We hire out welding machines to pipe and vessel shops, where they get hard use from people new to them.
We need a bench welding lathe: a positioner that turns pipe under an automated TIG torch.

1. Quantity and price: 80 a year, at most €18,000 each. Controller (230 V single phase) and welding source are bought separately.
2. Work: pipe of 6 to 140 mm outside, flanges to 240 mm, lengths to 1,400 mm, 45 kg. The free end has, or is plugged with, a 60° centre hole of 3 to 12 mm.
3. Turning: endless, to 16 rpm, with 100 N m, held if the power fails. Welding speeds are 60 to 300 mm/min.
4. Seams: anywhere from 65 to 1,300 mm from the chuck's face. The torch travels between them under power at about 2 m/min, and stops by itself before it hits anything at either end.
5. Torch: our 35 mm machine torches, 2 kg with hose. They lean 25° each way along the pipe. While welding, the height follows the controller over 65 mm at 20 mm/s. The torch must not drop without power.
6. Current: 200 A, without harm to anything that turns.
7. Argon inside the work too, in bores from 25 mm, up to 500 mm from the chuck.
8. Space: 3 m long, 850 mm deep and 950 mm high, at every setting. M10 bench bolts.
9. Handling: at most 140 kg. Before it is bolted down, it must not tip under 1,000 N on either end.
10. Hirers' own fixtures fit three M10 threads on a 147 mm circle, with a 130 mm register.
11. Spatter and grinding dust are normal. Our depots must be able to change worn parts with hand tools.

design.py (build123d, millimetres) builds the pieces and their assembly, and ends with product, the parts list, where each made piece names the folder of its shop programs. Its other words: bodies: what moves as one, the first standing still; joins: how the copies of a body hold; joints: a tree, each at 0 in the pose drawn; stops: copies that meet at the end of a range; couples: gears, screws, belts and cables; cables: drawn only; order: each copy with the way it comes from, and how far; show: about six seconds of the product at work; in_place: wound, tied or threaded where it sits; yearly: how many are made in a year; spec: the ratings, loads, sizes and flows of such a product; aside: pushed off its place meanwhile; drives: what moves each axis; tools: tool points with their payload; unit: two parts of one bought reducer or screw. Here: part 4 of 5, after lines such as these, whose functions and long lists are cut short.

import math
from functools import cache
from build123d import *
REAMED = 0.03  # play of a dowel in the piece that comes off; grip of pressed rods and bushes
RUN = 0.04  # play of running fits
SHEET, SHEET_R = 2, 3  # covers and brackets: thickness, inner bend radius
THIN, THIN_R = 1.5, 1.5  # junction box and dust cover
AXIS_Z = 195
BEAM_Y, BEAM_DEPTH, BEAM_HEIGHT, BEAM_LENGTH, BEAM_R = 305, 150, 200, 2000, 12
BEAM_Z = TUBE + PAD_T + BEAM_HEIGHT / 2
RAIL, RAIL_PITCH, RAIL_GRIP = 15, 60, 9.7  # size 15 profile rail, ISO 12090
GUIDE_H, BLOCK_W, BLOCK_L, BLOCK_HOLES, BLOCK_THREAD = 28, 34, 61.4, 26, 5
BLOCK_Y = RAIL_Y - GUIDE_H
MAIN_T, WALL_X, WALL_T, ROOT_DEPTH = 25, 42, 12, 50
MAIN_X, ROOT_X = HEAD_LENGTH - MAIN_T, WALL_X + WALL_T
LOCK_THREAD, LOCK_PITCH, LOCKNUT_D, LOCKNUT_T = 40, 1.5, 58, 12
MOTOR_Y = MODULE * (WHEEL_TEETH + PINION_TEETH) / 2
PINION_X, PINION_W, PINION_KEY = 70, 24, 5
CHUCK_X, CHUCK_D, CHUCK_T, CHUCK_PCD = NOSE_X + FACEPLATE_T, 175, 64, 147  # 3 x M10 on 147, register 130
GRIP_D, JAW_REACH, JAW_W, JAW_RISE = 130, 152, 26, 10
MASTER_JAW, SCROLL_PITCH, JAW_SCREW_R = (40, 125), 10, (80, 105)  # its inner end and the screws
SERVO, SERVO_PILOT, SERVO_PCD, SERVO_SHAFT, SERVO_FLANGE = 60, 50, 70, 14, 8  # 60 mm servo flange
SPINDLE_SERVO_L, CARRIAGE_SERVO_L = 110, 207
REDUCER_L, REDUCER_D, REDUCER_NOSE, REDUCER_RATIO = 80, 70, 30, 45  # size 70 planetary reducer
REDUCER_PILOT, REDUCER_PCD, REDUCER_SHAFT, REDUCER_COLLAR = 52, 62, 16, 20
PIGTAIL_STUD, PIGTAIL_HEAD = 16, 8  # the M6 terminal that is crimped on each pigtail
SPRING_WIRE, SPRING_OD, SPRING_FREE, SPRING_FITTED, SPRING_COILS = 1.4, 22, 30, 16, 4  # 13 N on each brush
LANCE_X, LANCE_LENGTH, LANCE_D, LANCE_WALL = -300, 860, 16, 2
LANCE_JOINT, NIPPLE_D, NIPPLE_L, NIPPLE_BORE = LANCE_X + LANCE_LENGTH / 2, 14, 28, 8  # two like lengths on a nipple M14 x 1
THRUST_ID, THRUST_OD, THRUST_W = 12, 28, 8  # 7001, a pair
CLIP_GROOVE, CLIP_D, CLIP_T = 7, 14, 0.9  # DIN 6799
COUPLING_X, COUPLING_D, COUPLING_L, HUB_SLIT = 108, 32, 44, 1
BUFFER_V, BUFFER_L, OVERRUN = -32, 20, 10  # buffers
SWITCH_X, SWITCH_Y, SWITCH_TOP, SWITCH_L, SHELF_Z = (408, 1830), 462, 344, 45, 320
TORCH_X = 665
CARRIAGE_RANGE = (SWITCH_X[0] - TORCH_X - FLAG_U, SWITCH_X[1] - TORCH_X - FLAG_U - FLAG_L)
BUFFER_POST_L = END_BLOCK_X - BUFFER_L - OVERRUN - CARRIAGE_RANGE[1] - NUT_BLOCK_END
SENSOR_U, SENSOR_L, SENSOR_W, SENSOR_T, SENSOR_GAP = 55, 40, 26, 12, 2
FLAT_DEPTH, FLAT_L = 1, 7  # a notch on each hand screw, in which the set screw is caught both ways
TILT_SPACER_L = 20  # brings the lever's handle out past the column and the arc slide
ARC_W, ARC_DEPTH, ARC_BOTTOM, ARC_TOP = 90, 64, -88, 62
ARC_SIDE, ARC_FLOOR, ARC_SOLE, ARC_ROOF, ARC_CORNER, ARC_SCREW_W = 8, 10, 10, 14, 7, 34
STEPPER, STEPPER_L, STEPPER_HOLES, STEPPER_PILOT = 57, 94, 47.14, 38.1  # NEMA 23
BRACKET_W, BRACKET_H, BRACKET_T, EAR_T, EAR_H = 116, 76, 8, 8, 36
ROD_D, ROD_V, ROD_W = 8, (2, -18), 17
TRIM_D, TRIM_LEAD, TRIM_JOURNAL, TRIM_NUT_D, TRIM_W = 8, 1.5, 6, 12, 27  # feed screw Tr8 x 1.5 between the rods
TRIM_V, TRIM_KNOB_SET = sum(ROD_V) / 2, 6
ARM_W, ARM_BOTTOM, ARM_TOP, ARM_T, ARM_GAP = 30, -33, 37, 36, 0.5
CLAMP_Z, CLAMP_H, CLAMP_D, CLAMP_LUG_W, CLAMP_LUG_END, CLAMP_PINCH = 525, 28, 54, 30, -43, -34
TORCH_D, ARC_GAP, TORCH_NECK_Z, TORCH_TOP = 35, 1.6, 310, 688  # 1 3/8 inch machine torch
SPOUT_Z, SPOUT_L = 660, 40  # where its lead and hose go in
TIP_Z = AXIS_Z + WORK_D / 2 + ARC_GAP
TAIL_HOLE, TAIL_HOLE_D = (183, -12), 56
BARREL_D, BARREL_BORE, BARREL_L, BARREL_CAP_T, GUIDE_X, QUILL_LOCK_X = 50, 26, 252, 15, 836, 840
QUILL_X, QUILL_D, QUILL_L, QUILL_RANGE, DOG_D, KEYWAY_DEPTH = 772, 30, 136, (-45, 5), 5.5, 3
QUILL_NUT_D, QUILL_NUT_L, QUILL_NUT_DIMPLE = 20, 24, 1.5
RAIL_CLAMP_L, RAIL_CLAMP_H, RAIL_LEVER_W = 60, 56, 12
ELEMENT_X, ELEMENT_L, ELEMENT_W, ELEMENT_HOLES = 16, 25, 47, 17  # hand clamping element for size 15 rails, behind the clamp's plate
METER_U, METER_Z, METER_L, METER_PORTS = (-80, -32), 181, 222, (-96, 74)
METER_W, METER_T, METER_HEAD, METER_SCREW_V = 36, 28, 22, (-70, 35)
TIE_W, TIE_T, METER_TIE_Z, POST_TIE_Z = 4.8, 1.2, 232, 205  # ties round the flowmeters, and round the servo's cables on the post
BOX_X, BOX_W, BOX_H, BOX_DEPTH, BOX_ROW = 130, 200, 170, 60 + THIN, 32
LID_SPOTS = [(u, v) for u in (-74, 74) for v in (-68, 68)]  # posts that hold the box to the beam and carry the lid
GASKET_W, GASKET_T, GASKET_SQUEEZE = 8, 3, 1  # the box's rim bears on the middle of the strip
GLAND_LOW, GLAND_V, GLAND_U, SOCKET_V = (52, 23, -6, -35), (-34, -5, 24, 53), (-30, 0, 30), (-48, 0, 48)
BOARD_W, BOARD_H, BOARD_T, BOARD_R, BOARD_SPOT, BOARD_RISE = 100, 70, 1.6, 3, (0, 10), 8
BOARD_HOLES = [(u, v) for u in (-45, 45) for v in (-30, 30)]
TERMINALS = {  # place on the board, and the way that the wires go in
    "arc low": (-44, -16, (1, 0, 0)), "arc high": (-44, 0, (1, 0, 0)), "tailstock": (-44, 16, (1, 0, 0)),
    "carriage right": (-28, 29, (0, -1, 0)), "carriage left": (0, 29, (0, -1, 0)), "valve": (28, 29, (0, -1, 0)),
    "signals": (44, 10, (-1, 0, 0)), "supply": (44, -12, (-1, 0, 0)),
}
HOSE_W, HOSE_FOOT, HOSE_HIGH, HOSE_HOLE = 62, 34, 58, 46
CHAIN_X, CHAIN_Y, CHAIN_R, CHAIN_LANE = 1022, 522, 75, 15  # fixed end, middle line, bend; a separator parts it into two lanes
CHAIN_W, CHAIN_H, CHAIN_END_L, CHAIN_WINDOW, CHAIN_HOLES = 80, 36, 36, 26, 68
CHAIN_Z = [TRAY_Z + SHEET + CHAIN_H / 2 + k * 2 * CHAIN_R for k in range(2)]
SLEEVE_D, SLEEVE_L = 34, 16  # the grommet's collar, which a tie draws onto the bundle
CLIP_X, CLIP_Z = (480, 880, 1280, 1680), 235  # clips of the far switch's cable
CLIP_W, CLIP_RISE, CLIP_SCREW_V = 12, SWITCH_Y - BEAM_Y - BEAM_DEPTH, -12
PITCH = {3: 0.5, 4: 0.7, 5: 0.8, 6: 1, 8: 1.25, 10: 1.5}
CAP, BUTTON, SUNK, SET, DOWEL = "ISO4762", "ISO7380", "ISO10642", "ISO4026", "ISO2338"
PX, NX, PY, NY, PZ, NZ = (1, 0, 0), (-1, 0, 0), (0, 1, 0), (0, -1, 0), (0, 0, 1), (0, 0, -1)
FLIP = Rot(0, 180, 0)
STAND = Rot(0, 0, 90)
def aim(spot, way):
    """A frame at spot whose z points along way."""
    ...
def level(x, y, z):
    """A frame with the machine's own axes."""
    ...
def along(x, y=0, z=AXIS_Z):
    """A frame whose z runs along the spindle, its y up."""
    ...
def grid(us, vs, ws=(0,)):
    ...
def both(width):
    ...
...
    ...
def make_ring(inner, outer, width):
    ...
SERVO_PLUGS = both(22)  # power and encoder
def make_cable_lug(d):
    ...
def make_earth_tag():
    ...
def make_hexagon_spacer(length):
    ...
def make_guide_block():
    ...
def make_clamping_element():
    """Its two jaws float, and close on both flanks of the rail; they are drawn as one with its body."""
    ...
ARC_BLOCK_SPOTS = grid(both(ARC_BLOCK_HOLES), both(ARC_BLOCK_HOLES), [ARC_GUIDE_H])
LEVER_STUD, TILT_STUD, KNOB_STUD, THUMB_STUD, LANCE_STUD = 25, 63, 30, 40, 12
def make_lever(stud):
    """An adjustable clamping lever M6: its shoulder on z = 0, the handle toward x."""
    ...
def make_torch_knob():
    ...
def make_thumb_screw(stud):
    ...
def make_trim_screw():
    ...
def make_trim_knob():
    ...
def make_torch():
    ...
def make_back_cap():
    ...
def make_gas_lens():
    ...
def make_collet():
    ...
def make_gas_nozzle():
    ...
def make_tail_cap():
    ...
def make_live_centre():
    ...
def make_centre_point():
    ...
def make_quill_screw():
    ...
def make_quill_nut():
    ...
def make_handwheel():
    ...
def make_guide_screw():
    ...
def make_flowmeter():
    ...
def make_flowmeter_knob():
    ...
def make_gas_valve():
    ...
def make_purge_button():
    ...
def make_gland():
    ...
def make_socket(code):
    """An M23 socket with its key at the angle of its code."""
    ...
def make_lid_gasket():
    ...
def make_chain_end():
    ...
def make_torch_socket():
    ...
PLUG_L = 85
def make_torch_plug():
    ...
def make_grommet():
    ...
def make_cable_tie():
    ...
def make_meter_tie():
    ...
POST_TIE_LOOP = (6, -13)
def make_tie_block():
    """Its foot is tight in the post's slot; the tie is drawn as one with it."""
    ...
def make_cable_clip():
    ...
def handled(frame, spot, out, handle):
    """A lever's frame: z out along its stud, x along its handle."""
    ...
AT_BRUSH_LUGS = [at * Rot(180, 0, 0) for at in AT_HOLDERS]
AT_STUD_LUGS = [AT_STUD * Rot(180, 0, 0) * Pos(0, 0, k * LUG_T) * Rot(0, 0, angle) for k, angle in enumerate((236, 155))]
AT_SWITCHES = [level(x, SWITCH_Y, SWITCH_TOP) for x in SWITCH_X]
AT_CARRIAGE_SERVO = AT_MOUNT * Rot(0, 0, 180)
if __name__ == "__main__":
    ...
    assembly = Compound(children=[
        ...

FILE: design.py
        AT_ARC_COVER * make_dust_cover(),  # Dust cover-1

        AT_ROD_BRACKET * make_rod_bracket(),  # Rod bracket-1
        *[AT_ROD_BRACKET * aim((-BRACKET_W / 2, v, ROD_W), PX) * make_fastener(DOWEL, ROD_D, BRACKET_W) for v in ROD_V],  # Trim rod
        AT_TORCH_ARM * make_torch_arm(),  # Torch arm-1
        AT_TORCH_ARM * aim((0, ROD_V[0] + ROD_D / 2 + THUMB_STUD, ARM_ROD_W), PY) * make_thumb_screw(THUMB_STUD),  # Thumb screw-1
        AT_TORCH_ARM * aim((-ARM_W / 2, TRIM_V, ARM_TRIM_W), PX) * make_ring(TRIM_D + RUN, TRIM_NUT_D + REAMED, ARM_W),  # Trim nut-1
        AT_TRIM_SCREW * make_trim_screw(),  # Trim screw-1
        AT_TRIM_KNOB * make_trim_knob(),  # Trim knob-1
        AT_TORCH_CLAMP * make_torch_clamp(),  # Torch clamp-1
        AT_TORCH_CLAMP * aim((CLAMP_LUG_W / 2, CLAMP_PINCH, CLAMP_H / 2), PX) * make_torch_knob(),  # Torch knob-1
        AT_TORCH * make_torch(),  # Torch-1
        AT_TORCH * make_gas_lens(),  # Gas lens-1
        AT_TORCH * make_collet(),  # Collet-1
        AT_TORCH * make_gas_nozzle(),  # Gas nozzle-1
        level(TORCH_X, 0, TIP_Z) * lathe_shape([(0.4, 1.8, 2.4), (2.4, 173.2)]),  # Electrode-1
        level(TORCH_X, 0, TORCH_TOP - 12) * make_back_cap(),  # Back cap-1
        *[at * make_guide_block() for at in AT_TAIL_BLOCKS],  # Tail block
        AT_TAIL * make_tail_plate(),  # Tail plate-1
        AT_TAIL_FLAG * make_tail_flag(),  # Tail flag-1
        AT_TAIL_ARM * make_tail_arm(),  # Tail arm-1
        AT_TAIL_ARM * Pos(TAIL_HOLE) * make_tail_cap(),  # Tail arm cap-1
        AT_RAIL_CLAMP * make_rail_clamp(),  # Rail clamp-1
        AT_ELEMENT * make_clamping_element(),  # Clamping element-1
        handled(AT_ELEMENT, (-RAIL / 2 - LEVER_STUD, 0, RAIL_LEVER_W), NX, PY) * make_lever(LEVER_STUD),  # Rail lever-1
        AT_BARREL * make_barrel(),  # Barrel-1
        AT_BARREL_CAP * make_barrel_cap(),  # Barrel cap-1
        along(GUIDE_X) * aim((0, KEYWAY_DEPTH - QUILL_D / 2 - 0.3, 0), NY) * make_guide_screw(),  # Quill guide screw-1
        AT_QUILL * make_quill(),  # Quill-1
        AT_QUILL * Pos(0, 0, QUILL_L - QUILL_NUT_L) * make_quill_nut(),  # Quill nut-1
        AT_BARREL_CAP * make_quill_screw(),  # Quill screw-1
        AT_HANDWHEEL * make_handwheel(),  # Handwheel-1
        AT_QUILL * make_live_centre(),  # Live centre-1
        AT_QUILL * make_centre_point(),  # Centre point-1
        along(TIP_COLLAR_X) * make_tip_insulator(),  # Tip insulator-1
        along(TIP_COLLAR_X) * make_centre_tip(),  # Centre tip-1
        AT_GAS * make_gas_panel(),  # Gas panel-1
        *[at * make_flowmeter() for at in AT_METERS],  # Flowmeter
        *[at * Pos(0, METER_L / 2 - 12, METER_T) * make_flowmeter_knob() for at in AT_METERS],  # Flowmeter knob
        AT_VALVE * make_gas_valve(),  # Gas valve-1
        AT_VALVE * Pos(4, -55, 26) * make_purge_button(),  # Purge button-1
        AT_GAS * Pos(0, 0, METER_TIE_Z) * make_meter_tie(),  # Flowmeter tie-1
        AT_TIE_BLOCK * make_tie_block(),  # Tie block-1
        AT_BOX * make_junction_box(),  # Junction box-1
        AT_LID * make_junction_lid(),  # Junction lid-1
        AT_LID * make_lid_gasket(),  # Lid gasket-1
        AT_BOARD * make_junction_board(),  # Junction board-1
        *[AT_BOARD * Pos(u, v, -BOARD_RISE) * make_ring(3, 4.2, BOARD_RISE) for u, v in BOARD_HOLES],  # Board standoff
        *[AT_LID * Pos(spot) * FLIP * make_hexagon_spacer(BOX_DEPTH - THIN) for spot in LID_SPOTS],  # Lid post
        *[AT_BOX * at * make_gland() for at in BOX_GLANDS],  # Gland
        *[AT_BOX * at * Pos(0, 0, -THIN - 8) * make_nut(16, 24, 8) for at in BOX_GLANDS],  # Gland nut
        AT_BOX * BOX_SOCKETS[0] * make_socket(0),  # Power socket-1
        AT_BOX * BOX_SOCKETS[1] * make_socket(80),  # Encoder socket-1
        AT_BOX * BOX_SOCKETS[2] * make_socket(120),  # Controller socket-1
        *[AT_BOX * at * Pos(0, 0, -THIN - 10) * make_nut(20, 30, 10) for at in BOX_SOCKETS],  # Socket nut
        AT_HOSE_BRACKET * make_hose_bracket(),  # Hose bracket-1
        AT_GROMMET * make_grommet(),  # Grommet-1
        AT_GROMMET * Pos(0, 0, SLEEVE_L / 2 + SHEET) * make_cable_tie(),  # Cable tie-1
        AT_CHAIN_ARM * make_chain_arm(),  # Chain arm-1
        AT_TRAY * make_chain_tray(),  # Chain tray-1
        *[at * make_chain_end() for at in AT_CHAIN_ENDS],  # Chain end
        *[at * Pos(0, 0, -SHEET) * FLIP * make_nut(5, 8, 4.7) for at in FIXED_END_SCREWS.places],  # Fixed end nut
        *[at * make_cable_clip() for at in AT_CLIPS + AT_CARRIAGE_CLIPS],  # Cable clip
        AT_TORCH_SOCKET * make_torch_socket(),  # Torch socket-1
        AT_TORCH_PLUG * make_torch_plug(),  # Torch plug-1
        AT_LID_STUD * lathe_shape([(5, 12)]),  # Lid earth stud-1
        *[at * make_earth_tag() for at in AT_EARTH_TAGS],  # Earth tag
        *[at * Pos(0, 0, 1) * make_ring(5.3, 10, 0.6) for at in AT_EARTH_TAGS],  # Earth washer
        AT_EARTH_TAGS[1] * Pos(0, 0, 1.6) * make_nut(5, 8, 4.7),  # Lid earth nut-1
        *[at * make_cable_lug(6) for at in AT_BOND_LUGS],  # Bonding lug
        *PAD_SCREWS.copies(),  # Pad screw
        *LEFT_END_SCREWS.copies(),  # Left end screw
        *RIGHT_END_SCREWS.copies(),  # Right end screw
        *POST_SCREWS.copies(),  # Post screw
        *RAIL_SCREWS.copies(),  # Rail screw
        *RAIL_STOP.copies(),  # Rail stop
        *ROOT_BOLTS.copies(),  # Root bolt
        *ROOT_DOWELS.copies(),  # Root dowel
        *MAIN_SCREWS.copies(),  # Main plate screw
        *MAIN_DOWELS.copies(),  # Main plate dowel
        *WALL_SCREWS.copies(),  # Wall screw
        *WALL_DOWELS.copies(),  # Wall dowel
        *SEAT_SCREWS.copies(),  # Seat screw
        *LOCKNUT_SCREW.copies(),  # Locknut set screw
        *FACEPLATE_SCREWS.copies(),  # Faceplate screw
        *CHUCK_SCREWS.copies(),  # Chuck screw
        *JAW_SCREWS.copies(),  # Jaw screw
        *DRIVE_SCREWS.copies(),  # Drive bracket screw
        *REDUCER_SCREWS.copies(),  # Reducer screw
        *SPINDLE_SERVO_SCREWS.copies(),  # Spindle servo screw
        *REDUCER_HUB_SCREW.copies(),  # Reducer hub screw
        *PINION_SCREW.copies(),  # Pinion screw
        *ADJUSTER_SCREWS.copies(),  # Adjusting block screw
        *JACK_SCREWS.copies(),  # Jack screw
        *INSULATOR_SCREWS.copies(),  # Insulator screw
        *LANCE_BUSH_SCREWS.copies(),  # Lance bush screw
        *COVER_FRONT_SCREWS.copies(),  # Cover front screw
        *COVER_TOP_SCREWS.copies(),  # Cover top screw
        *BOTTOM_SCREWS.copies(),  # Bottom plate screw
        *PANEL_SCREWS.copies(),  # Panel screw
        *MOUNT_SCREWS.copies(),  # Motor bracket screw
        *MOUNT_DOWELS.copies(),  # Motor bracket dowel
        *CARRIAGE_SERVO_SCREWS.copies(),  # Carriage servo screw
        *COUPLING_SCREWS.copies(),  # Coupling screw
        *CAP_SCREWS.copies(),  # Bearing cap screw
        *SCREW_LOCK.copies(),  # Screw locknut set screw
        *STOP_SCREWS.copies(),  # Stop block screw
        *END_BLOCK_SCREWS.copies(),  # End block screw
        *SWITCH_BRACKET_SCREWS.copies(),  # Switch bracket screw
        *CARRIAGE_BLOCK_SCREWS.copies(),  # Carriage block screw
        *NUT_BLOCK_SCREWS.copies(),  # Nut block screw
        *BALL_NUT_SCREWS.copies(),  # Ball nut screw
        *FLAG_SCREWS.copies(),  # Flag screw
        *SENSOR_SCREWS.copies(),  # Tail switch screw
        *CHAIN_ARM_SCREWS.copies(),  # Chain arm screw
        *SADDLE_SCREWS.copies(),  # Saddle screw
        *SADDLE_DOWELS.copies(),  # Saddle dowel
        *CROSS_BLOCK_SCREWS.copies(),  # Cross block screw
        *CROSS_NUT_SCREWS.copies(),  # Cross nut screw
        *CROSS_LUG_SCREWS.copies(),  # Cross lug screw
        *RAM_RAIL_SCREWS.copies(),  # Ram rail screw
        *KNEE_SCREWS.copies(),  # Knee screw
        *UPRIGHT_SCREWS.copies(),  # Upright screw
        *RAM_END_SCREWS.copies(),  # Ram end screw
        *LIFT_BLOCK_SCREWS.copies(),  # Lift block screw
        *LIFT_NUT_SCREWS.copies(),  # Lift nut screw
        *LIFT_LUG_SCREWS.copies(),  # Lift lug screw
        *COLUMN_RAIL_SCREWS.copies(),  # Column rail screw
        *COLUMN_HEAD_SCREWS.copies(),  # Column head screw
        *COLUMN_FOOT_SCREWS.copies(),  # Column foot screw
        *LIFT_STOP.copies(),  # Lift stop
        *CRANK_SCREW.copies(),  # Crank set screw
        *KNOB_SCREW.copies(),  # Knob set screw
        *TILT_SCREWS.copies(),  # Tilt block screw
        *SPIGOT_SCREWS.copies(),  # Spigot screw
        *TILT_PIN.copies(),  # Tilt stop pin
        *ARC_RAIL_SCREWS.copies(),  # Arc rail screw
        *CARRIER_SCREWS.copies(),  # Carrier screw
        *ARC_NUT_SCREWS.copies(),  # Arc nut screw
        *ARC_COUPLING_SCREWS.copies(),  # Arc coupling screw
        *RETAINER_SCREWS.copies(),  # Retainer screw
        *STEPPER_SCREWS.copies(),  # Stepper screw
        *DUST_SCREWS.copies(),  # Dust cover screw
        *ROD_BRACKET_SCREWS.copies(),  # Rod bracket screw
        *ROD_SCREWS.copies(),  # Rod set screw
        *TRIM_KNOB_SCREW.copies(),  # Trim knob set screw
        *CLAMP_SCREWS.copies(),  # Torch clamp screw
        *TAIL_BLOCK_SCREWS.copies(),  # Tail block screw
        *TAIL_ARM_SCREWS.copies(),  # Tail arm screw
        *TAIL_ARM_DOWELS.copies(),  # Tail arm dowel
        *BARREL_SCREWS.copies(),  # Barrel pinch screw
        *BARREL_CAP_SCREWS.copies(),  # Barrel cap screw
        *QUILL_NUT_SCREW.copies(),  # Quill nut set screw
        *HANDWHEEL_SCREW.copies(),  # Handwheel set screw
        *RAIL_CLAMP_SCREWS.copies(),  # Rail clamp screw
        *ELEMENT_SCREWS.copies(),  # Clamping element screw
        *TAIL_FLAG_SCREWS.copies(),  # Tail flag screw
        *GAS_SCREWS.copies(),  # Gas panel screw
        *METER_SCREWS.copies(),  # Flowmeter screw
        *VALVE_SCREWS.copies(),  # Valve screw
        *BOARD_SCREWS.copies(),  # Board screw
        *LID_SCREWS.copies(),  # Lid screw
        *RAM_HOSE_SCREWS.copies(),  # Ram hose bracket screw
        *TRAY_SCREWS.copies(),  # Chain tray screw
        *FIXED_END_SCREWS.copies(),  # Fixed end screw
        *MOVING_END_SCREWS.copies(),  # Moving end screw
        *TORCH_SOCKET_SCREWS.copies(),  # Torch socket screw
        *CLIP_SCREWS.copies(),  # Cable clip screw
        *CARRIAGE_CLIP_SCREWS.copies(),  # Carriage clip screw
        *EARTH_SCREW.copies(),  # Earth screw
        *BARREL_LUG_SCREW.copies(),  # Barrel lug screw
        *BEAM_LUG_SCREW.copies(),  # Beam lug screw
    ])

# ---------------------------------------------------------------- product

PAINT, BLACK, BRIGHT = "#d6d5c8 paint", "#1d1e21 paint", "aluminium"
ALU, PROFILE, STEEL, MILD, SHEET_STEEL, BRASS = "aluminium 6061-T6", "aluminium 6063-T6", "steel C45", "mild steel S235", "steel DC01", "brass C360"
ANODISED = "black anodised"
MADE = {
    "Foot": (MILD, PAINT), "Outrigger": (MILD, PAINT), "Beam pad": (MILD, PAINT), "Beam": (PROFILE, PAINT), "Beam end": (ALU, PAINT),
    "Post": (PROFILE, BRIGHT), "Root block": (ALU, BRIGHT), "Main plate": (ALU, PAINT), "Inner wall": (ALU, ANODISED), "Pillar": (ALU, BRIGHT),
    "Cover": (SHEET_STEEL, PAINT), "Bottom plate": (SHEET_STEEL, PAINT), "Rear panel": (SHEET_STEEL, PAINT),
    "Bearing seat": (STEEL, "blackened steel"), "Spindle": (STEEL, "steel"), "Spindle spacer": (STEEL, "steel"), "Wheel": (STEEL, "steel"),
    "Pinion": ("alloy steel 42CrMo4", "blackened steel"), "Collector": (BRASS, "brass"), "Faceplate": (STEEL, "blackened steel"),
    "Drive bracket": (STEEL, "blackened steel"), "Adjusting block": (ALU, ANODISED), "Insulator": ("phenolic laminate", "#5a3a22 plastic"),
    "Brush holder": (BRASS, "brass"), "Brush spring": ("stainless steel 304", "stainless steel"), "Return stud": (BRASS, "brass"),
    "Lance bush": ("acetal (POM)", "black plastic"), "Purge lance": ("stainless steel 304", "polished stainless steel"),
    "Lance nipple": (BRASS, "brass"),
    "Motor bracket": (ALU, ANODISED), "Bearing cap": (ALU, ANODISED), "End block": (ALU, ANODISED), "Stop block": (ALU, ANODISED),
    "Switch bracket": (SHEET_STEEL, BLACK),
    "Carriage plate": (ALU, ANODISED), "Nut block": (ALU, ANODISED), "Limit flag": (SHEET_STEEL, BLACK), "Saddle": (ALU, ANODISED),
    "Ram": (ALU, ANODISED), "Knee": (ALU, ANODISED), "Upright": (ALU, ANODISED), "Column": (ALU, ANODISED), "Slide end": (ALU, ANODISED),
    "Lock lug": (ALU, ANODISED), "Tilt block": (ALU, ANODISED), "Tilt spigot": (STEEL, "blackened steel"), "Arc housing": (ALU, ANODISED),
    "Arc carrier": (ALU, ANODISED), "Motor spacer": (ALU, BRIGHT), "Bearing retainer": (SHEET_STEEL, BLACK), "Dust cover": (SHEET_STEEL, BLACK),
    "Rod bracket": (ALU, ANODISED), "Torch arm": (ALU, ANODISED), "Torch clamp": ("phenolic laminate", "black plastic"),
    "Tail plate": (ALU, BRIGHT), "Tail arm": (ALU, BRIGHT), "Rail clamp": (ALU, ANODISED), "Barrel": (STEEL, "blackened steel"),
    "Barrel cap": ("phosphor bronze", "bronze"), "Quill": (STEEL, "steel"), "Gas panel": (SHEET_STEEL, BLACK),
    "Junction box": (SHEET_STEEL, PAINT), "Junction lid": (SHEET_STEEL, PAINT), "Junction board": ("FR4", "green plastic"), "Hose bracket": (SHEET_STEEL, BLACK),
    "Chain arm": (ALU, ANODISED), "Chain tray": (SHEET_STEEL, PAINT), "Cone spacer": (STEEL, "steel"), "Tail flag": (SHEET_STEEL, BLACK),
    "Centre tip": ("tool steel O1", "polished steel"), "Tip insulator": ("phenolic laminate", "#5a3a22 plastic"),
}


def thread(male, d, start, end, pitch=None):
    """A thread between two points, or between two heights on z."""
    start, end = [list(p) if isinstance(p, tuple) else [0, 0, p] for p in (start, end)]
    return {"male": male, "d": d, "pitch": pitch or PITCH[d], "from": start, "to": end}


def tapped(d, spots, depth):
    return [thread(False, d, (u, v, w), (u, v, w + depth)) for u, v, w in spots]


def unit(name, material, finish, grams, threads=()):
    return {"bought": name, "material": material, "finish": finish, "grams": grams, **({"threads": list(threads)} if threads else {})}


def row_threads(row, at, start, end):
    """A thread on the axis of each of the row's screws, between two heights over the joint face."""
    return [thread(False, row.d, *[tuple((place * Pos(0, 0, w)).position) for w in (start, end)]) for place in row.seen_from(at)]


PLANNED = {
    "Spindle": {"threads": [thread(True, LOCK_THREAD, 0, LOCK_THREAD_L, LOCK_PITCH)]},
    "Return stud": {"threads": [thread(True, 10, -STUD_THREAD_L, -RELIEF_W)]},
    "Purge lance": {"threads": [thread(False, NIPPLE_D, 0, NIPPLE_L / 2 + 1, 1)]},
    "Lance nipple": {"threads": [thread(True, NIPPLE_D, -NIPPLE_L / 2, NIPPLE_L / 2, 1)]},
    "Arc housing": {"threads": [thread(False, 8, (ARC_W / 2, v, ARC_SCREW_W + 6), (ARC_W / 2 - ARC_SIDE, v, ARC_SCREW_W + 6), 1) for v in ARC_SWITCH_V]},
}
GUIDE = "size 15 profile rail guide with wiper-sealed block"
ARC_GUIDE = "size 12 miniature rail guide MGN12H"
REDUCER = f"planetary gearbox reducer size {REDUCER_D}, {REDUCER_RATIO}:1, 40 N m, output on tapered roller bearings for 3200 N radial"
SPINDLE_SERVO = "AC servo motor 60 mm, 200 W, 0.64 N m, 3000 rpm, 230 V 1.6 A, with encoder and 24 V 0.3 A holding brake"
CARRIAGE_SERVO = "AC servo motor 60 mm, long, 400 W, 1.27 N m, 230 V 2.8 A, with encoder"
STEPPER_MOTOR = "stepper motor NEMA 23, 1.2 N m, 24 V 2.8 A"
BALL_SCREW = "ball screw 16 x 5 with flanged nut, ends machined"
CROSS_SET, LIFT_SET = (f"lead screw Tr12x2 with bronze block nut, ends machined, {use} length" for use in ("cross slide", "hand slide"))
ARC_SET, QUILL_SET = "lead screw Tr10x2 with flanged bronze nut, ends machined", "lead screw Tr12x2 LH (left-hand) with round bronze nut, ends machined"
TRIM_SET = "lead screw Tr8x1.5 with round bronze nut, ends machined"
TAPER, THRUST = "tapered roller bearing 32009", "angular contact ball bearing 7001, sealed"
CHUCK = "three-jaw self-centring scroll welding chuck 175 mm with two-piece jaws, short top jaws"
TORCH = "TIG machine torch 35 mm, 200 A, with gas lens, collet, nozzle, cap and 2.4 mm electrode"
CENTRE = "live centre, Morse taper 2, for interchangeable tips, spring-loaded: gives 1.6 mm at 800 N"  # it takes up the hot work's growth
ELEMENT = "hand clamping element for size 15 profile rail, two floating jaws, holds 1200 N at 4 N m"
BRUSH = "copper-graphite earthing brush 25 x 22 with pigtail and M6 terminal, 150 A"
METER, VALVE = "argon flowmeter 2 to 25 l/min with needle valve", "gas solenoid valve 24 V 5 W with purge button"
LEVER = "adjustable clamping lever M6"
BLOCK = unit(GUIDE, "steel", "steel", 180, tapped(4, BLOCK_SPOTS, -BLOCK_THREAD))
BOUGHT = {
    "Tube cap": unit("ribbed plug for square tube 60 x 3", "HDPE", "black plastic", 20),
    "Beam rail": unit(GUIDE, "steel", "dark steel", 2580),
    "Ram rail": unit(GUIDE, "steel", "steel", 310),
    "Column rail": unit(GUIDE, "steel", "steel", 470),
    "Carriage block": BLOCK, "Cross block": BLOCK, "Lift block": BLOCK, "Tail block": BLOCK,
    "Arc rail": unit(ARC_GUIDE, "steel", "steel", 80),
    "Arc block": unit(ARC_GUIDE, "steel", "steel", 54, tapped(3, ARC_BLOCK_SPOTS, -3.5)),
    **{name: unit(f"hexagon spacer M5 x {length:g}, male and female", "steel", "zinc steel", 0.4 * length, [thread(False, 5, 0, 12), thread(True, 5, length, length + 10)])
       for name, length in (("Panel post", WALL_X - SHEET), ("Lid post", BOX_DEPTH - THIN), ("Buffer post", BUFFER_POST_L))},
    "Spindle bearing cup": unit(TAPER, "steel", "steel", 120),
    "Spindle bearing cone": unit(TAPER, "steel", "steel", 220),
    "Shaft seal": unit("radial shaft seal 55 x 80 x 8, NBR", "rubber NBR", "black rubber", 30),
    "Spindle key": unit("parallel key DIN 6885 B 12 x 8 x 20", "steel", "steel", 15),
    "Spindle locknut": unit("shaft locknut with locking screw, M40 x 1.5, 58 x 12", "steel", "steel", 120,
                            [thread(False, LOCK_THREAD, 0, LOCKNUT_T, LOCK_PITCH), *row_threads(LOCKNUT_SCREW, AT_LOCKNUT, 0, 9)]),
    "Chuck": unit(CHUCK, "steel", "polished steel", 8400),

    "Master jaw": unit(CHUCK, "steel", "blackened steel", 300, tapped(8, grid(JAW_SCREW_R, [0], [CHUCK_T + JAW_RISE]), -16)),
    "Chuck jaw": unit(CHUCK, "steel", "blackened steel", 400),
    "Work": {**unit("stainless vessel with flange, to be welded", "stainless steel 304", "polished stainless steel", 5400), "prop": True},
    "Reducer": unit(REDUCER, "steel", BLACK, 1050, tapped(5, bolt_circle(REDUCER_PCD, 4), -10) + tapped(5, bolt_circle(SERVO_PCD, 4, w=-REDUCER_L), 10)),
    "Reducer input": unit(REDUCER, "steel", "steel", 120, row_threads(REDUCER_HUB_SCREW, AT_DRIVE, -HUB_SLIT, -10)),
    "Reducer output": unit(REDUCER, "steel", "steel", 260, tapped(5, [(0, 0, PINION_X - ROOT_X + PINION_W - 1)], -11)),
    "Pinion washer": unit("shaft end washer 5.5 x 24 x 2", "steel", "zinc steel", 5),
    "Spindle servo": unit(SPINDLE_SERVO, "aluminium", BLACK, 1300),
    "Spindle servo shaft": unit(SPINDLE_SERVO, "steel", "steel", 85),
    "Carriage servo": unit(CARRIAGE_SERVO, "aluminium", BLACK, 2150),
    "Carriage servo shaft": unit(CARRIAGE_SERVO, "steel", "steel", 85),
    "Stepper": unit(STEPPER_MOTOR, "steel", BLACK, 1100),
    "Stepper shaft": unit(STEPPER_MOTOR, "steel", "steel", 13),
    "Brush": unit(BRUSH, "copper", "#4a3a32 paint", 55),
    "Pigtail terminal": unit(BRUSH, "brass", "brass", 11, [thread(True, 6, -PIGTAIL_STUD, 0)]),
    "Brush nut": {"bought": "ISO4032 M6"}, "Fixed end nut": {"bought": "ISO4032 M5"}, "Lance insert": {"bought": "INSERT M5x6"},
    "Brush lug": unit("cable lug 35 mm2 for M6", "copper", "copper", 14),
    "Bonding lug": unit("cable lug 35 mm2 for M6", "copper", "copper", 14),
    "Earth tag": unit("crimped ring terminal 2.5 mm2 for M5", "copper", "copper", 2),
    "Earth washer": unit("toothed lock washer DIN 6797 A 5.3", "steel", "zinc steel", 0.3),
    "Lid earth stud": {"bought": "STUD M5x12"}, "Lid earth nut": {"bought": "ISO4032 M5"},
    "Stud lug": unit("cable lug 35 mm2 for M10", "copper", "copper", 18),
    "Return nut": {"bought": "ISO4032 M10"}, "Return washer": {"bought": "ISO7089 M10"},
    "Lance fitting": unit("compression fitting, 16 mm tube to 6 mm hose", "brass", "black plastic", 30),
    "Diffuser": unit("press-in purge gas diffuser 16, spigot 13", "stainless steel 304", "stainless steel", 24),
    "Thrust outer ring": unit(THRUST, "steel", "steel", 14), "Thrust inner ring": unit(THRUST, "steel", "steel", 8),
    "Floating outer ring": {"bought": "BEARING 6000"}, "Floating inner ring": {"bought": "BEARING 6000"},
    "Bearing clip": {"bought": f"DIN6799 {CLIP_GROOVE}"}, "Arc screw nut": {"bought": "ISO7040 M5"},
    "Slide bush": unit("flanged bronze bush 8 x 12 x 6, flange 16 x 2", "bronze", "bronze", 4.8),
    "Arc outer ring": {"bought": "BEARING 626"}, "Arc inner ring": {"bought": "BEARING 626"},
    "Ball screw": unit(BALL_SCREW, "steel", "polished steel", 2350, [thread(True, THRUST_ID, -14, 0, 1)]),
    "Ball nut": unit(BALL_SCREW, "steel", "dark steel", 190),
    "Screw locknut": unit("precision locknut M12 x 1 with set screw", "steel", "blackened steel", 17, [thread(False, THRUST_ID, -14, 0, 1), *row_threads(SCREW_LOCK, AT_THRUSTS[0], 0, 3.5)]),
    "Carriage coupling": unit("beam coupling 32 x 44 with clamping hubs, 14 to 10", "aluminium", BRIGHT, 75, row_threads(COUPLING_SCREWS, AT_COUPLING, -HUB_SLIT, -10)),
    "Arc coupling": unit("beam coupling 20 x 25 with clamping hubs, 6.35 to 6", "aluminium", BRIGHT, 18, row_threads(ARC_COUPLING_SCREWS, AT_ARC_COUPLING, -HUB_SLIT, -7)),
    "Buffer": unit("rubber buffer 15 x 20 with stud M5", "rubber NR", "black rubber", 8, [thread(True, 5, -10, 0)]),
    "Limit switch": unit("inductive proximity switch M8 x 1, sensing 2 mm on all metals, 24 V PNP, normally closed", "brass", "dark steel", 15, [thread(True, 8, 5 - SWITCH_L, 0, 1)]),
    "Switch nut": {"bought": "ISO4035 M8x1"},
    "Tail switch": unit("flat inductive proximity switch 40 x 26 x 12, sensing 4 mm, 24 V PNP, normally closed", "PBT-GF30", "black plastic", 25),
    "Cross screw": unit(CROSS_SET, "steel", "steel", 130),
    "Cross nut": unit(CROSS_SET, "bronze", "bronze", 160, tapped(4, LEAD_NUT_SPOTS, 7)),
    "Lift screw": unit(LIFT_SET, "steel", "steel", 270),
    "Lift nut": unit(LIFT_SET, "bronze", "bronze", 160, tapped(4, LEAD_NUT_SPOTS, 7)),
    "Arc screw": unit(ARC_SET, "steel", "steel", 65, [thread(True, 5, -8, 0.2)]), "Arc nut": unit(ARC_SET, "bronze", "bronze", 30),
    "Quill screw": unit(QUILL_SET, "steel", "steel", 180), "Quill nut": unit(QUILL_SET, "bronze", "bronze", 42),
    "Trim screw": unit(TRIM_SET, "steel", "dark steel", 40), "Trim nut": unit(TRIM_SET, "bronze", "bronze", 16),
    "Trim knob": unit("knurled knob 24, bore 6", "aluminium", BLACK, 17, row_threads(TRIM_KNOB_SCREW, AT_TRIM_KNOB, FLAT_DEPTH, 7)),
    "Crank": unit("hand crank 75 with handle, bore 8", "aluminium", BLACK, 65, row_threads(CRANK_SCREW, AT_CRANK, FLAT_DEPTH, 8)),
    "Cross knob": unit("star knob 40 with long steel hub, bore 8", "steel", "black plastic", 130, row_threads(KNOB_SCREW, AT_CROSS_KNOB, FLAT_DEPTH, 8)),
    "Handwheel": unit("handwheel 80 with handle, bore 10", "aluminium", "dark steel", 150, row_threads(HANDWHEEL_SCREW, AT_HANDWHEEL, FLAT_DEPTH, 9)),
    "Lock lever": unit(f"{LEVER} x {LEVER_STUD}, brass tip", "zinc", BLACK, 55, [thread(True, 6, -LEVER_STUD, 0)]),
    "Clamping element": unit(ELEMENT, "steel", "blackened steel", 170, [
        *tapped(4, ELEMENT_SPOTS, -BLOCK_THREAD), thread(False, 6, (-ELEMENT_W / 2, 0, RAIL_LEVER_W), (-RAIL / 2 - 1, 0, RAIL_LEVER_W))]),
    "Rail lever": unit(ELEMENT, "zinc", BLACK, 55, [thread(True, 6, -LEVER_STUD, 0)]),
    "Tilt lever": unit(f"{LEVER} x {TILT_STUD}", "zinc", "chrome", 65, [thread(True, 6, -TILT_STUD, 0)]),
    "Tilt spacer": unit(f"spacer sleeve 6.4 x 12 x {TILT_SPACER_L}", "steel", "blackened steel", 13),
    "Torch knob": unit(f"star knob screw M6 x {KNOB_STUD}", "steel", "black plastic", 30, [thread(True, 6, -KNOB_STUD, 0)]),
    **{name: unit(f"knurled thumb screw DIN 464 M5 x {stud}", "steel", "blackened steel", grams, [thread(True, 5, -stud, 0)])
       for name, stud, grams in (("Thumb screw", THUMB_STUD, 18), ("Lance thumb screw", LANCE_STUD, 14))},
    "Trim rod": unit(f"hardened and ground shaft {ROD_D} x {BRACKET_W}", "steel", "chrome", 46),
    "Torch": unit(TORCH, "phenolic laminate", "black plastic", 620, [thread(False, 10, w, w + 12, 1) for w in (0, TORCH_TOP - TORCH_NECK_Z - 24)]),
    "Back cap": unit(TORCH, "phenolic laminate", "black plastic", 8, [thread(True, 10, -12, 0, 1)]),
    "Gas lens": unit(TORCH, "copper", "white plastic", 25, [thread(True, 10, 0, 12, 1), thread(True, 12, -23, -9, 1)]),
    "Gas nozzle": unit(TORCH, "ceramic", "#e79ab8 paint", 16, [thread(False, 12, -24, -9, 1)]),
    "Collet": {**unit(TORCH, "copper", "copper", 1.3), "flexible": True}, "Electrode": unit(TORCH, "tungsten", "dark steel", 15),
    "Tail arm cap": unit("rubber blanking plug for a 56 mm hole", "rubber EPDM", "black rubber", 12),
    "Quill guide screw": unit("set screw with dog point ISO 4028 M8 x 12, with locking patch", "steel", "blackened steel", 3, [thread(True, 8, 4, 12)]),
    "Live centre": unit(CENTRE, "steel", "steel", 230), "Centre point": unit(CENTRE, "steel", "polished steel", 65),
    "Flowmeter": unit(METER, "acrylic", "#b9b48e plastic", 250, tapped(4, grid([0], METER_SCREW_V), 10)),
    "Flowmeter knob": unit(METER, "brass", "black plastic", 15),
    "Gas valve": unit(VALVE, "brass", BLACK, 320, tapped(4, grid([0], both(40)), 10)), "Purge button": unit(VALVE, "brass", "chrome", 20),
    "Board standoff": {"bought": f"STANDOFF M3x{BOARD_RISE}"},
    "Gland": {"bought": "GLAND M16", "material": "brass", "finish": "nickel"},  # EMC type: each clamps its cable's screen to the earthed box
    "Gland nut": {"bought": "ISO4035 M16x1.5"}, "Socket nut": {"bought": "ISO4035 M20x1.5"},
    **{name: unit(f"keyed circular panel socket M23, {kind}, thread M20 x 1.5", "brass", "nickel", 55, [thread(True, 20, -14, 0, 1.5)])
       for name, kind in zip(SOCKET_NAMES, ("9 poles, 300 V 10 A, code 0", "17 poles, 50 V 4 A, code 80", "16 poles, 50 V 7 A, code 120"))},
    "Lid gasket": unit(f"self-adhesive EPDM foam strip {GASKET_W} x {GASKET_T}", "foam", "black rubber", 3),
    "Chain end": unit("end bracket with strain relief for cable chain 26 x 56, R75, with separator", "PA6", "black plastic", 60),
    "Grommet": unit("rubber sleeve grommet 30 for a 46 mm hole", "rubber EPDM", "black rubber", 12),
    "Cable tie": unit("cable tie 4.8 x 160", "PA6", "black plastic", 1),
    "Flowmeter tie": unit("cable tie 4.8 x 300", "PA6", "black plastic", 2),
    "Tie block": unit("cable tie block for slot 8, with its tie", "PA6", "black plastic", 3),
    "Cable clip": unit("P-clip for 4 mm cable, for M5", "PA6", "black plastic", 1),
    "Torch plug": unit("welding cable plug 35-50, 300 A", "brass", "black rubber", 110),
    "Torch socket": unit("insulated twin socket for welding cable plugs 35-50, 300 A, on a foot", "PA6", "black plastic", 140),
}


def copies(*items):
    """Copy names: a name for its first copy, (name, numbers) for several, a Row for all its fasteners."""
    names = []
    for item in items:
        if isinstance(item, Row):
            names += item.names()
        else:
            name, numbers = (item, [1]) if isinstance(item, str) else item
            names += [f"{name}-{k}" for k in ([numbers] if isinstance(numbers, int) else numbers)]
    return names


def every(name, count):
    return name, range(1, count + 1)


def heading(way, frame=STAND):
    """A frame's direction in the room."""
    return [round(c, 6) for c in (frame * Pos(way)).position - frame.position]


def pointing(frame, way=PZ):
    """A frame's direction in the machine's own axes."""
    return tuple(heading(way, STAND.inverse() * frame))


def put(way, travel, *items):
    return {"put": copies(*items), "from": heading(way), "travel": travel}


def drive(*rows):
    """A step for each row of fasteners, along their own axis."""
    return [put(pointing(row.places[0]), row.length + 12, row) for row in rows]


def start(*items):
    return {"put": copies(*items)}


def group(name, way, travel, *steps):
    """Built aside, then put in as one."""
    return [{"group": name, "steps": list(steps)}, {"put": [f"@{name}"], "from": heading(way), "travel": travel}]


def bearing(kind, number=1):
    return (f"{kind} outer ring", number), (f"{kind} inner ring", number)


def joined(kind, first, *seconds):
    return [[a, b, kind] for a in copies(first) for b in copies(*seconds)]


def paired(kind, first, second):
    return [[a, b, kind] for a, b in zip(copies(first), copies(second))]


def joint(name, kind, on, moves, frame, axis, **more):
    return {"name": name, "type": kind, "on": on, "moves": moves, "at": list(frame.position), "axis": heading(axis), **more}


def screw_couple(screw, slide, lead, nut, spindle):
    return {"follows": screw, "drive": slide, "ratio": 360 / lead, "between": copies(spindle, nut), "unit": True}


BODIES = {
    "frame": copies("Beam"),
    "spindle": copies("Spindle", every("Spindle bearing cone", 2), "Cone spacer", "Spindle spacer", "Spindle key", "Wheel", "Collector", "Spindle locknut", LOCKNUT_SCREW,
                      "Faceplate", FACEPLATE_SCREWS, "Chuck", every("Master jaw", 3), every("Chuck jaw", 3), JAW_SCREWS, CHUCK_SCREWS, "Work"),
    "pinion": copies("Pinion", "Reducer output", "Pinion washer", PINION_SCREW),
    "spindle rotor": copies("Spindle servo shaft", "Reducer input", REDUCER_HUB_SCREW),
    "ball screw": copies("Ball screw", every("Thrust inner ring", 2), "Floating inner ring", "Bearing clip", "Screw locknut", SCREW_LOCK,
                         "Carriage coupling", COUPLING_SCREWS, "Carriage servo shaft"),
    "carriage": copies("Carriage plate", every("Carriage block", 4), CARRIAGE_BLOCK_SCREWS, "Nut block", NUT_BLOCK_SCREWS, "Ball nut", BALL_NUT_SCREWS, "Limit flag", FLAG_SCREWS,
                       "Tail switch", SENSOR_SCREWS, ("Cable clip", (5, 6)), CARRIAGE_CLIP_SCREWS, "Chain arm", CHAIN_ARM_SCREWS, ("Chain end", 2), MOVING_END_SCREWS,
                       "Saddle", SADDLE_SCREWS, SADDLE_DOWELS, every("Cross block", 2), CROSS_BLOCK_SCREWS, "Cross nut", CROSS_NUT_SCREWS, "Lock lug", CROSS_LUG_SCREWS, "Lock lever"),
    "ram": copies("Ram", every("Ram rail", 2), RAM_RAIL_SCREWS, "Knee", KNEE_SCREWS, "Upright", UPRIGHT_SCREWS, "Slide end", RAM_END_SCREWS, every("Slide bush", 2),
                  every("Lift block", 2), LIFT_BLOCK_SCREWS, "Lift nut", LIFT_NUT_SCREWS, ("Lock lug", 2), LIFT_LUG_SCREWS, ("Lock lever", 2), "Hose bracket", "Grommet", "Cable tie", RAM_HOSE_SCREWS),
    "cross screw": copies("Cross screw", "Cross knob", KNOB_SCREW),
    "column": copies("Column", every("Column rail", 2), COLUMN_RAIL_SCREWS, ("Slide end", (2, 3)), COLUMN_HEAD_SCREWS, COLUMN_FOOT_SCREWS, ("Slide bush", (3, 4, 5)),
                     LIFT_STOP, "Tilt block", TILT_SCREWS, "Tilt spacer", "Tilt lever"),
    "lift screw": copies("Lift screw", "Crank", CRANK_SCREW),
    "arc slide": copies("Arc housing", "Tilt spigot", SPIGOT_SCREWS, TILT_PIN, "Arc rail", ARC_RAIL_SCREWS, "Arc outer ring", "Bearing retainer", RETAINER_SCREWS,
                        "Motor spacer", "Stepper", STEPPER_SCREWS, "Dust cover", DUST_SCREWS, ("Limit switch", (3, 4)), ("Switch nut", (5, 6))),
    "arc screw": copies("Arc screw", "Arc inner ring", "Arc screw nut", "Arc coupling", ARC_COUPLING_SCREWS, "Stepper shaft"),
    "arc carrier": copies("Arc carrier", "Arc block", CARRIER_SCREWS, "Arc nut", ARC_NUT_SCREWS, "Rod bracket", ROD_BRACKET_SCREWS, every("Trim rod", 2), ROD_SCREWS),
    "trim screw": copies("Trim screw", "Trim knob", TRIM_KNOB_SCREW),
    "torch": copies("Torch arm", "Trim nut", "Thumb screw", "Torch clamp", CLAMP_SCREWS, "Torch knob", "Torch", "Gas lens", "Collet", "Gas nozzle", "Electrode", "Back cap"),
    "tailstock": copies("Tail plate", every("Tail block", 3), TAIL_BLOCK_SCREWS, "Tail arm", TAIL_ARM_SCREWS, TAIL_ARM_DOWELS, "Tail arm cap", "Rail clamp", RAIL_CLAMP_SCREWS,
                        "Clamping element", "Rail lever", ELEMENT_SCREWS, "Tail flag", TAIL_FLAG_SCREWS, ("Buffer", 3),
                        ("Lock lever", 3), "Barrel", BARREL_SCREWS, "Barrel cap", BARREL_CAP_SCREWS, "Quill guide screw", "Bonding lug", BARREL_LUG_SCREW),
    "quill": copies("Quill", "Quill nut", QUILL_NUT_SCREW, "Live centre"),
    "quill screw": copies("Quill screw", "Handwheel", HANDWHEEL_SCREW),
    "centre": copies("Centre point", "Tip insulator", "Centre tip"),
    "lance": copies(every("Purge lance", 2), "Lance nipple", "Diffuser", "Lance fitting"),
}
ARC_RAIL_NAMES = ARC_RAIL_SCREWS.names()
CLEAR_OF_WORK = {"tailstock": 600, "carriage": 300}


def course(*route):
    """Stops of (body, point, heading). A route names a body, then points on it; a point without a heading takes it from its neighbours."""
    marks = []
    for item in route:
        if isinstance(item, str):
            body = item
        else:
            marks.append((body, Vector(item[:3]), Vector(item[3]) if len(item) > 3 else None))
    stops = []
    for k, (body, point, way) in enumerate(marks):
        if way is None:
            come, go = point - marks[k - 1][1], marks[k + 1][1] - point
            way = come * (go.length / come.length) + go * (come.length / go.length)
        stops.append((body, point, way.normalized()))
    return stops


def beside(stops, shift):
    """A course alongside another, as in a tied bundle."""
    shift, shifted = Vector(shift), []
    for body, point, way in stops:
        shift = (shift - way * shift.dot(way)).normalized() * shift.length
        shifted.append((body, point + shift, way))
    return shifted


def cable(d, finish, *courses):
    return {"d": d, "finish": finish, "through": [[body, heading(point), heading(way)] for stops in courses for body, point, way in stops]}


def port(frame, spot, way):
    """Where a lead meets a piece, and its heading there."""
    return (*(STAND.inverse() * frame * Pos(spot)).position, pointing(frame, way))


def through_gland(k):
    return course("frame", *[port(AT_BOX * BOX_GLANDS[k], (0, 0, w), NZ) for w in (25, -9)])


def at_socket(k, across=0):
    x, y, z, way = port(AT_BOX * BOX_SOCKETS[k], (0, 0, -14), PZ)
    return course("frame", (x, y + across, z, way))


def at_terminal(name):
    u, v, way = TERMINALS[name]
    return course("frame", port(AT_BOARD, Vector(u, v, BOARD_T + 4) - Vector(way) * 4, way))


def at_gas_port(k, way):
    u, z = GAS_PORTS[k]
    return course("frame", port(AT_GAS, (u, 16, z), way))


def through_clip(frame):
    return [port(frame, (u, 0, CLIP_RISE), NX) for u in both(-CLIP_W)]


def in_chain(lane, across=0, up=0):
    """The way through one lane of the cable chain, from its moving end to its fixed one; up is away from the bend's centre."""
    (fixed, moving), y = [x + CHAIN_END_L / 2 for x in CHAIN_END_X], CHAIN_Y + lane * CHAIN_LANE + across
    low, high, bend = CHAIN_Z[0] - up, CHAIN_Z[1] + up, moving + CARRIAGE_RANGE[1] / 2 + 2 * OVERRUN
    return course("carriage", (moving - CHAIN_END_L, y, high, PX), (moving, y, high, PX),
                  "frame", (bend, y, high, PX), (bend + CHAIN_R + up, y, sum(CHAIN_Z) / 2, NZ), (bend, y, low, NX), (fixed, y, low, NX), (fixed - CHAIN_END_L, y, low, NX))


def behind_beam(k):
    """From the chain's signal lane to one of the box's right glands."""
    return course("frame", (520, CHAIN_Y + 12, 66 + 8 * k, NX), (310, BOX_ROW_Y + 4, BEAM_Z + GLAND_V[k] - 14, (-1, -0.2, 0.6))) + through_gland(4 + k)


POWER_D, ENCODER_D, SENSOR_D, HOSE_D, LEAD_CABLE_D, RUBBER, EARTH = 7, 6, 4, 6, 11, "black rubber", "#9bbf2e plastic"
TORCH_LANE, SIGNAL_LANE = -1, 1
BOX_ROW_Y = BEAM_Y + BEAM_DEPTH + BOX_ROW
PAST_POST = course("frame", (-8, 313, 285, (-0.4, -0.2, -1)), port(AT_TIE_BLOCK, (*POST_TIE_LOOP, 0), (-0.3, 0, -1)), (-72, 305, 152), (-122, 308, 95), (-152, 345, 36), (-150, 415, 20), (-80, 484, 18, (1, 0.3, 0)), (30, 491, 18, PX))
UNDER_PANEL = course("frame", (-125, 213, 140, (0, 0.8, -0.6)), (-128, 296, 76), (-124, 360, 26), (-112, 432, 20), (-50, 474, 18, (1, 0.3, 0)), (30, 479, 18, PX))
WRAP = course("torch", (TORCH_X + 25, 0, SPOUT_Z, (1, 0.1, 0)), (812, 42, 665), "column", (1000, 69, 546), (1016, 103, 477), (939, 198, 393), "ram", (846, 246, 409), (762, 276, 474, (-0.7, 0.4, 0.55)))
LOOP = course("ram", port(AT_HOSE_BRACKET, (1, HOSE_HIGH, 0), PX), (642, 424, 494), (600, 480, 425), "carriage", (594, 525, 315, (0, 0.25, -1)), (614, 528, 246, (0.7, -0.2, -0.6)))

# Supply rails, all from the controller's cabinet (230 V, 3 A, fused there), whose stop button drops the contactor of all three drivers,
# the spindle's brake and the welder's enable. The three sockets differ in poles and key, and every cable to a motor or switch is screened.
# - Servo power, 230 V three-phase from the spindle's amplifier (1.6 A, 4.8 A peak) and the carriage's (2.8 A, 8.4 A peak):
#   the power socket, then a cable of 4 x 1 mm2 to each servo. Its earth pin is wired to the earth screw in the beam and to the lid's stud.
# - Spindle brake, 24 V 0.3 A from a relay on its amplifier's brake output: the power socket, then a pair in the servo's power cable.
# - Encoders, 5 V 0.3 A each from their amplifiers: the encoder socket, then a cable to each servo.
# - Stepper, 24 V 2.8 A a phase from its driver: the controller socket, then a cable of 4 x 0.75 mm2 through the chain.
# - Control, 24 V 1 A from the cabinet's supply: the controller socket to the junction board, fused there. The board feeds the five switches
#   (3 x 0.25 mm2 each), clamps and filters their signals for the PLC, and switches the gas valve (0.2 A) on the PLC's word.
#   The tailstock's switch, like the right limit switch, bars the carriage's way to the right.
# - Welding current, 200 A from the welding source: the torch socket, 35 mm2 to the torch; back through work, chuck, spindle,
#   collector and two brushes (300 A) to the return stud. The centre's tip, the lance and the stud are insulated, so no other
#   way leads from the work to the stud, and no bearing carries it. A bonding lead earths the tailstock round its guide blocks.
# There are no fans.
CABLES = [
    cable(POWER_D, RUBBER, course("frame", port(AT_SPINDLE_SERVO, (SERVO / 2 + 12, SERVO_PLUGS[0], 15 - SPINDLE_SERVO_L), PX)), beside(UNDER_PANEL, (0, 0, -4)), through_gland(0), at_socket(0, -5)),
    cable(ENCODER_D, RUBBER, course("frame", port(AT_SPINDLE_SERVO, (SERVO / 2 + 12, SERVO_PLUGS[1], 15 - SPINDLE_SERVO_L), PX)), beside(UNDER_PANEL, (0, 0, 4)), through_gland(2), at_socket(1, -4)),
    cable(POWER_D, RUBBER, course("frame", port(AT_CARRIAGE_SERVO, (SERVO / 2 + 6, SERVO_PLUGS[0], 24 - CARRIAGE_SERVO_L), PZ), (-32, 338, 360, (1, -0.1, 0)), (8, 326, 322, (0, -0.2, -1))),
          beside(PAST_POST, (0, -4, 0)), through_gland(1), at_socket(0, 5)),
    cable(ENCODER_D, RUBBER, course("frame", port(AT_CARRIAGE_SERVO, (SERVO / 2 + 6, SERVO_PLUGS[1], 24 - CARRIAGE_SERVO_L), PZ), (-45, 326, 316, (1, -0.5, -0.3))),
          beside(PAST_POST[1:], (0, 3, 0)), through_gland(3), at_socket(1, 4)),
    cable(3, EARTH, course("frame", port(AT_EARTH_TAGS[0], (17, 0, 2.5), PX)), at_socket(0)),

    cable(3, EARTH, course("frame", port(AT_EARTH_TAGS[1], (17, 0, 2.5), PX), port(AT_BOX, (15, 5, 52), PY), port(AT_BOX, (35, 28, 48), PX), port(AT_BOX, (54, 0, 44), NY)), at_socket(0)),
    # the chain's two lanes; its links are drawn round
    *[cable(CHAIN_H - 2, "black plastic", in_chain(lane)[1:-1]) for lane in (TORCH_LANE, SIGNAL_LANE)],
    cable(POWER_D, RUBBER, course("arc slide", port(AT_STEPPER, (-STEPPER / 2 - 8, 0, 16 - STEPPER_L), NX), (770, 170, 700, (0.8, 0.5, -0.2)), "ram", (830, 265, 610), (712, 285, 540, (-0.8, 0.4, -0.3))),
          beside(LOOP, (0, 0, 10)), in_chain(SIGNAL_LANE, -5, -4), behind_beam(0), at_socket(2, 5)),
    *[cable(SENSOR_D, RUBBER, course("arc slide", port(AT_ARC_SWITCHES[k], (0, 0, -SWITCH_L), NZ), (795, 165, 525 + 60 * k, (0.5, 1, 0)), "ram", (825, 260, 540 + 22 * k), (705, 295, 520 + 8 * k, (-0.7, 0.7, -0.2))),
            beside(LOOP, (7, 0, 6 - 5 * k)), in_chain(SIGNAL_LANE, 5, 8 * k - 4), behind_beam(1 + k), at_terminal(name))
      for k, name in enumerate(("arc low", "arc high"))],
    cable(SENSOR_D, RUBBER, course("carriage", port(AT_SENSOR, (SENSOR_W / 2 - SENSOR_L, 0, SENSOR_T / 2), NX), (TORCH_X, BLOCK_Y + 6, 208, PZ), (TORCH_X, BLOCK_Y + 6, 262, PZ),
                                   *through_clip(AT_CARRIAGE_CLIPS[0]), (648, 350, 378, PY), *through_clip(AT_CARRIAGE_CLIPS[1]), (614, 520, 315, (0, 0.3, -1))),
          in_chain(SIGNAL_LANE, -5, 5), behind_beam(3), at_terminal("tailstock")),
    cable(SENSOR_D, RUBBER, course("frame", port(AT_SWITCHES[1], (0, 0, -SWITCH_L), NZ), (1770, SWITCH_Y, CLIP_Z, NX), (440, SWITCH_Y, CLIP_Z, NX), (280, 472, 262), (195, BOX_ROW_Y, 315, NX)),
          through_gland(8), at_terminal("carriage right")),
    cable(SENSOR_D, RUBBER, course("frame", port(AT_SWITCHES[0], (0, 0, -SWITCH_L), NZ), (370, 466, 266, NX), (175, BOX_ROW_Y, 326, NX)), through_gland(9), at_terminal("carriage left")),
    cable(SENSOR_D, RUBBER, course("frame", port(AT_VALVE, (-15, 25, 15), NX), (-195, 392, 240, PY), (-110, 460, 270), (65, BOX_ROW_Y, 320, PX)), through_gland(10), at_terminal("valve")),
    *[cable(SENSOR_D, "grey plastic", course("frame", port(AT_BOX * BOX_SOCKETS[2], (0, 0, -14), NZ)), at_terminal(name)) for name in ("supply", "signals")],
    # torch lead and shielding gas, in a blue wrap as far as the ram; the wrap is loose cloth that folds at its bends, drawn round
    cable(48, "#3f5fb5 fabric", WRAP),
    cable(LEAD_CABLE_D, RUBBER, course("torch", (TORCH_X + SPOUT_L, 0, SPOUT_Z - 4, PX)), beside(WRAP[1:], (0, 0, -5)), beside(LOOP, (-3, 0, -4)),
          in_chain(TORCH_LANE, -4), course("frame", port(AT_TORCH_PLUG, (0, 0, PLUG_L), NZ))),
    cable(HOSE_D, RUBBER, course("torch", (TORCH_X + SPOUT_L, 0, SPOUT_Z + 6, PX)), beside(WRAP[1:], (0, 0, 5)), beside(LOOP, (-8, 0, 5)),
          in_chain(TORCH_LANE, 7), course("frame", (520, 520, 50, NX), (260, 548, 110), (20, 545, 250), (-72, 470, 268, (-0.3, -1, 0))), at_gas_port(3, NY)),
    cable(HOSE_D, "#2f7fc8 plastic", course("frame", (-330, 560, 3, (1, -0.6, 0)), (-240, 500, 150, PZ), (-208, 462, 385, (0.8, -0.6, 0)), (-166, 432, 300, NZ)), at_gas_port(5, NY)),
    cable(HOSE_D, RUBBER, at_gas_port(4, PY), course("frame", (-115, 445, 128, (0.7, 0, -0.7))), at_gas_port(2, NY)),
    # purge gas
    cable(HOSE_D, "#d8c04a plastic", course("frame", (-330, 600, 3, (1, -0.6, 0)), (-175, 455, 75, (0.8, -0.3, 0.3))), at_gas_port(0, NY)),
    cable(HOSE_D, RUBBER, at_gas_port(1, PY), course("frame", (-150, 470, 180, NZ), (-240, 430, 12, (-0.7, -0.7, 0)), (-385, 130, 20, NY), (-385, 10, 130, PZ), "lance", (LANCE_X - 18, 0, AXIS_Z, PX))),
    # welding return; each brush's pigtail is coiled inside its spring for wear, and drawn straight
    *[cable(6, "copper", course("frame", *[port(at, (0, 0, HOLDER_FLOOR + w), NZ) for w in (SPRING_FITTED, PIGTAIL_HEAD)])) for at in AT_HOLDERS],
    *[cable(LEAD_CABLE_D, RUBBER, course("frame", port(brush, (28, 0, 5.5), PX), port(brush, (MOTOR_Y, 0, 5.5), PX), port(stud, (32, 0, 5.5), NX)))
      for brush, stud in zip(AT_BRUSH_LUGS, AT_STUD_LUGS)],
    # the tailstock's bonding lead
    cable(LEAD_CABLE_D, RUBBER, course("tailstock", port(AT_BOND_LUGS[0], (28, 0, 5.5), PX), (1000, 121, 270), (1000, 190, 276), (985, 235, 200, (-0.2, 0, -1)),
                                       "frame", (880, 195, 14, (-1, -0.3, -0.2)), (730, 143, 6, NX), (665, 215, 6, PY), (790, 280, 6, (1, 0.1, 0)), (1100, 340, 10, (1, 0.2, 0.1)), port(AT_BOND_LUGS[1], (28, 0, 5.5), NX))),
]

product = {
    "name": "Bench welding lathe with TIG torch carriage",
    "yearly": 80,
    "pieces": {
        **{name: {"folder": name.lower().replace(" ", "_"), "material": material, "finish": finish, **PLANNED.get(name, {})} for name, (material, finish) in MADE.items()},
        **BOUGHT,
        **{row.name: {"bought": row.standard()} for row in Row.every},
    },
    "bodies": BODIES,
    "joins": [
        *joined("weld", "Foot", "Outrigger"), *paired("weld", every("Foot", 2), every("Beam pad", 2)),  # MAG fillets
        *joined("press", "Outrigger", "Tube cap"), *joined("press", "Tail arm", "Tail arm cap"),
        *joined("press", "Beam", ROOT_DOWELS, MOUNT_DOWELS), *joined("press", "Root block", MAIN_DOWELS, WALL_DOWELS),
        *joined("press", "Nut block", SADDLE_DOWELS),
        *joined("press", "Tail arm", TAIL_ARM_DOWELS), *joined("press", "Arc housing", TILT_PIN, "Arc outer ring"),
        *joined("press", "Bearing seat", every("Spindle bearing cup", 2), every("Shaft seal", 2)), *joined("press", "Spindle", ("Spindle bearing cone", 2)),
        *paired("press", every("Insulator", 2), every("Brush holder", 2)), *joined("press", ("Insulator", 3), "Return stud"),  # knurled
        *joined("press", ("Purge lance", 2), "Diffuser"), *joined("press", "Lance bush", "Lance insert"),
        *joined("crimp", "Lance fitting", "Purge lance"),  # a ferrule that the fitting's nut draws tight
        *joined("clamp", "Reducer input", "Spindle servo shaft"),
        *joined("clamp", "Carriage coupling", "Carriage servo shaft", "Ball screw"), *joined("clamp", "Arc coupling", "Stepper shaft", "Arc screw"),
        *joined("press", "Ball screw", "Floating inner ring"),
        *joined("press", "Slide end", every("Slide bush", 2)), *joined("press", ("Slide end", 2), ("Slide bush", (3, 4))), *joined("press", ("Slide end", 3), ("Slide bush", 5)),
        *joined("press", "Torch arm", "Trim nut"), *joined("clamp", "Torch clamp", "Torch"), *joined("clamp", "Tail arm", "Barrel"),
        *joined("clamp", "Collet", "Electrode"),  # the back cap draws the collet shut; it is drawn shut
        *joined("press", "Quill", "Live centre"),  # a Morse taper that holds by itself
        *joined("press", "Tip insulator", "Centre point", "Centre tip"), *joined("glue", "Junction lid", "Lid gasket"),
        *joined("press", "Torch socket", "Torch plug"),  # a bayonet, drawn as a tight pin
        *joined("press", "Junction box", every("Board standoff", 4)), *joined("press", "Junction lid", "Lid earth stud"),
        *joined("snap", "Grommet", "Hose bracket"), *joined("tie", "Cable tie", "Grommet"),
        *joined("tie", "Flowmeter tie", every("Flowmeter", 2)), *joined("press", "Post", "Tie block"),
    ],
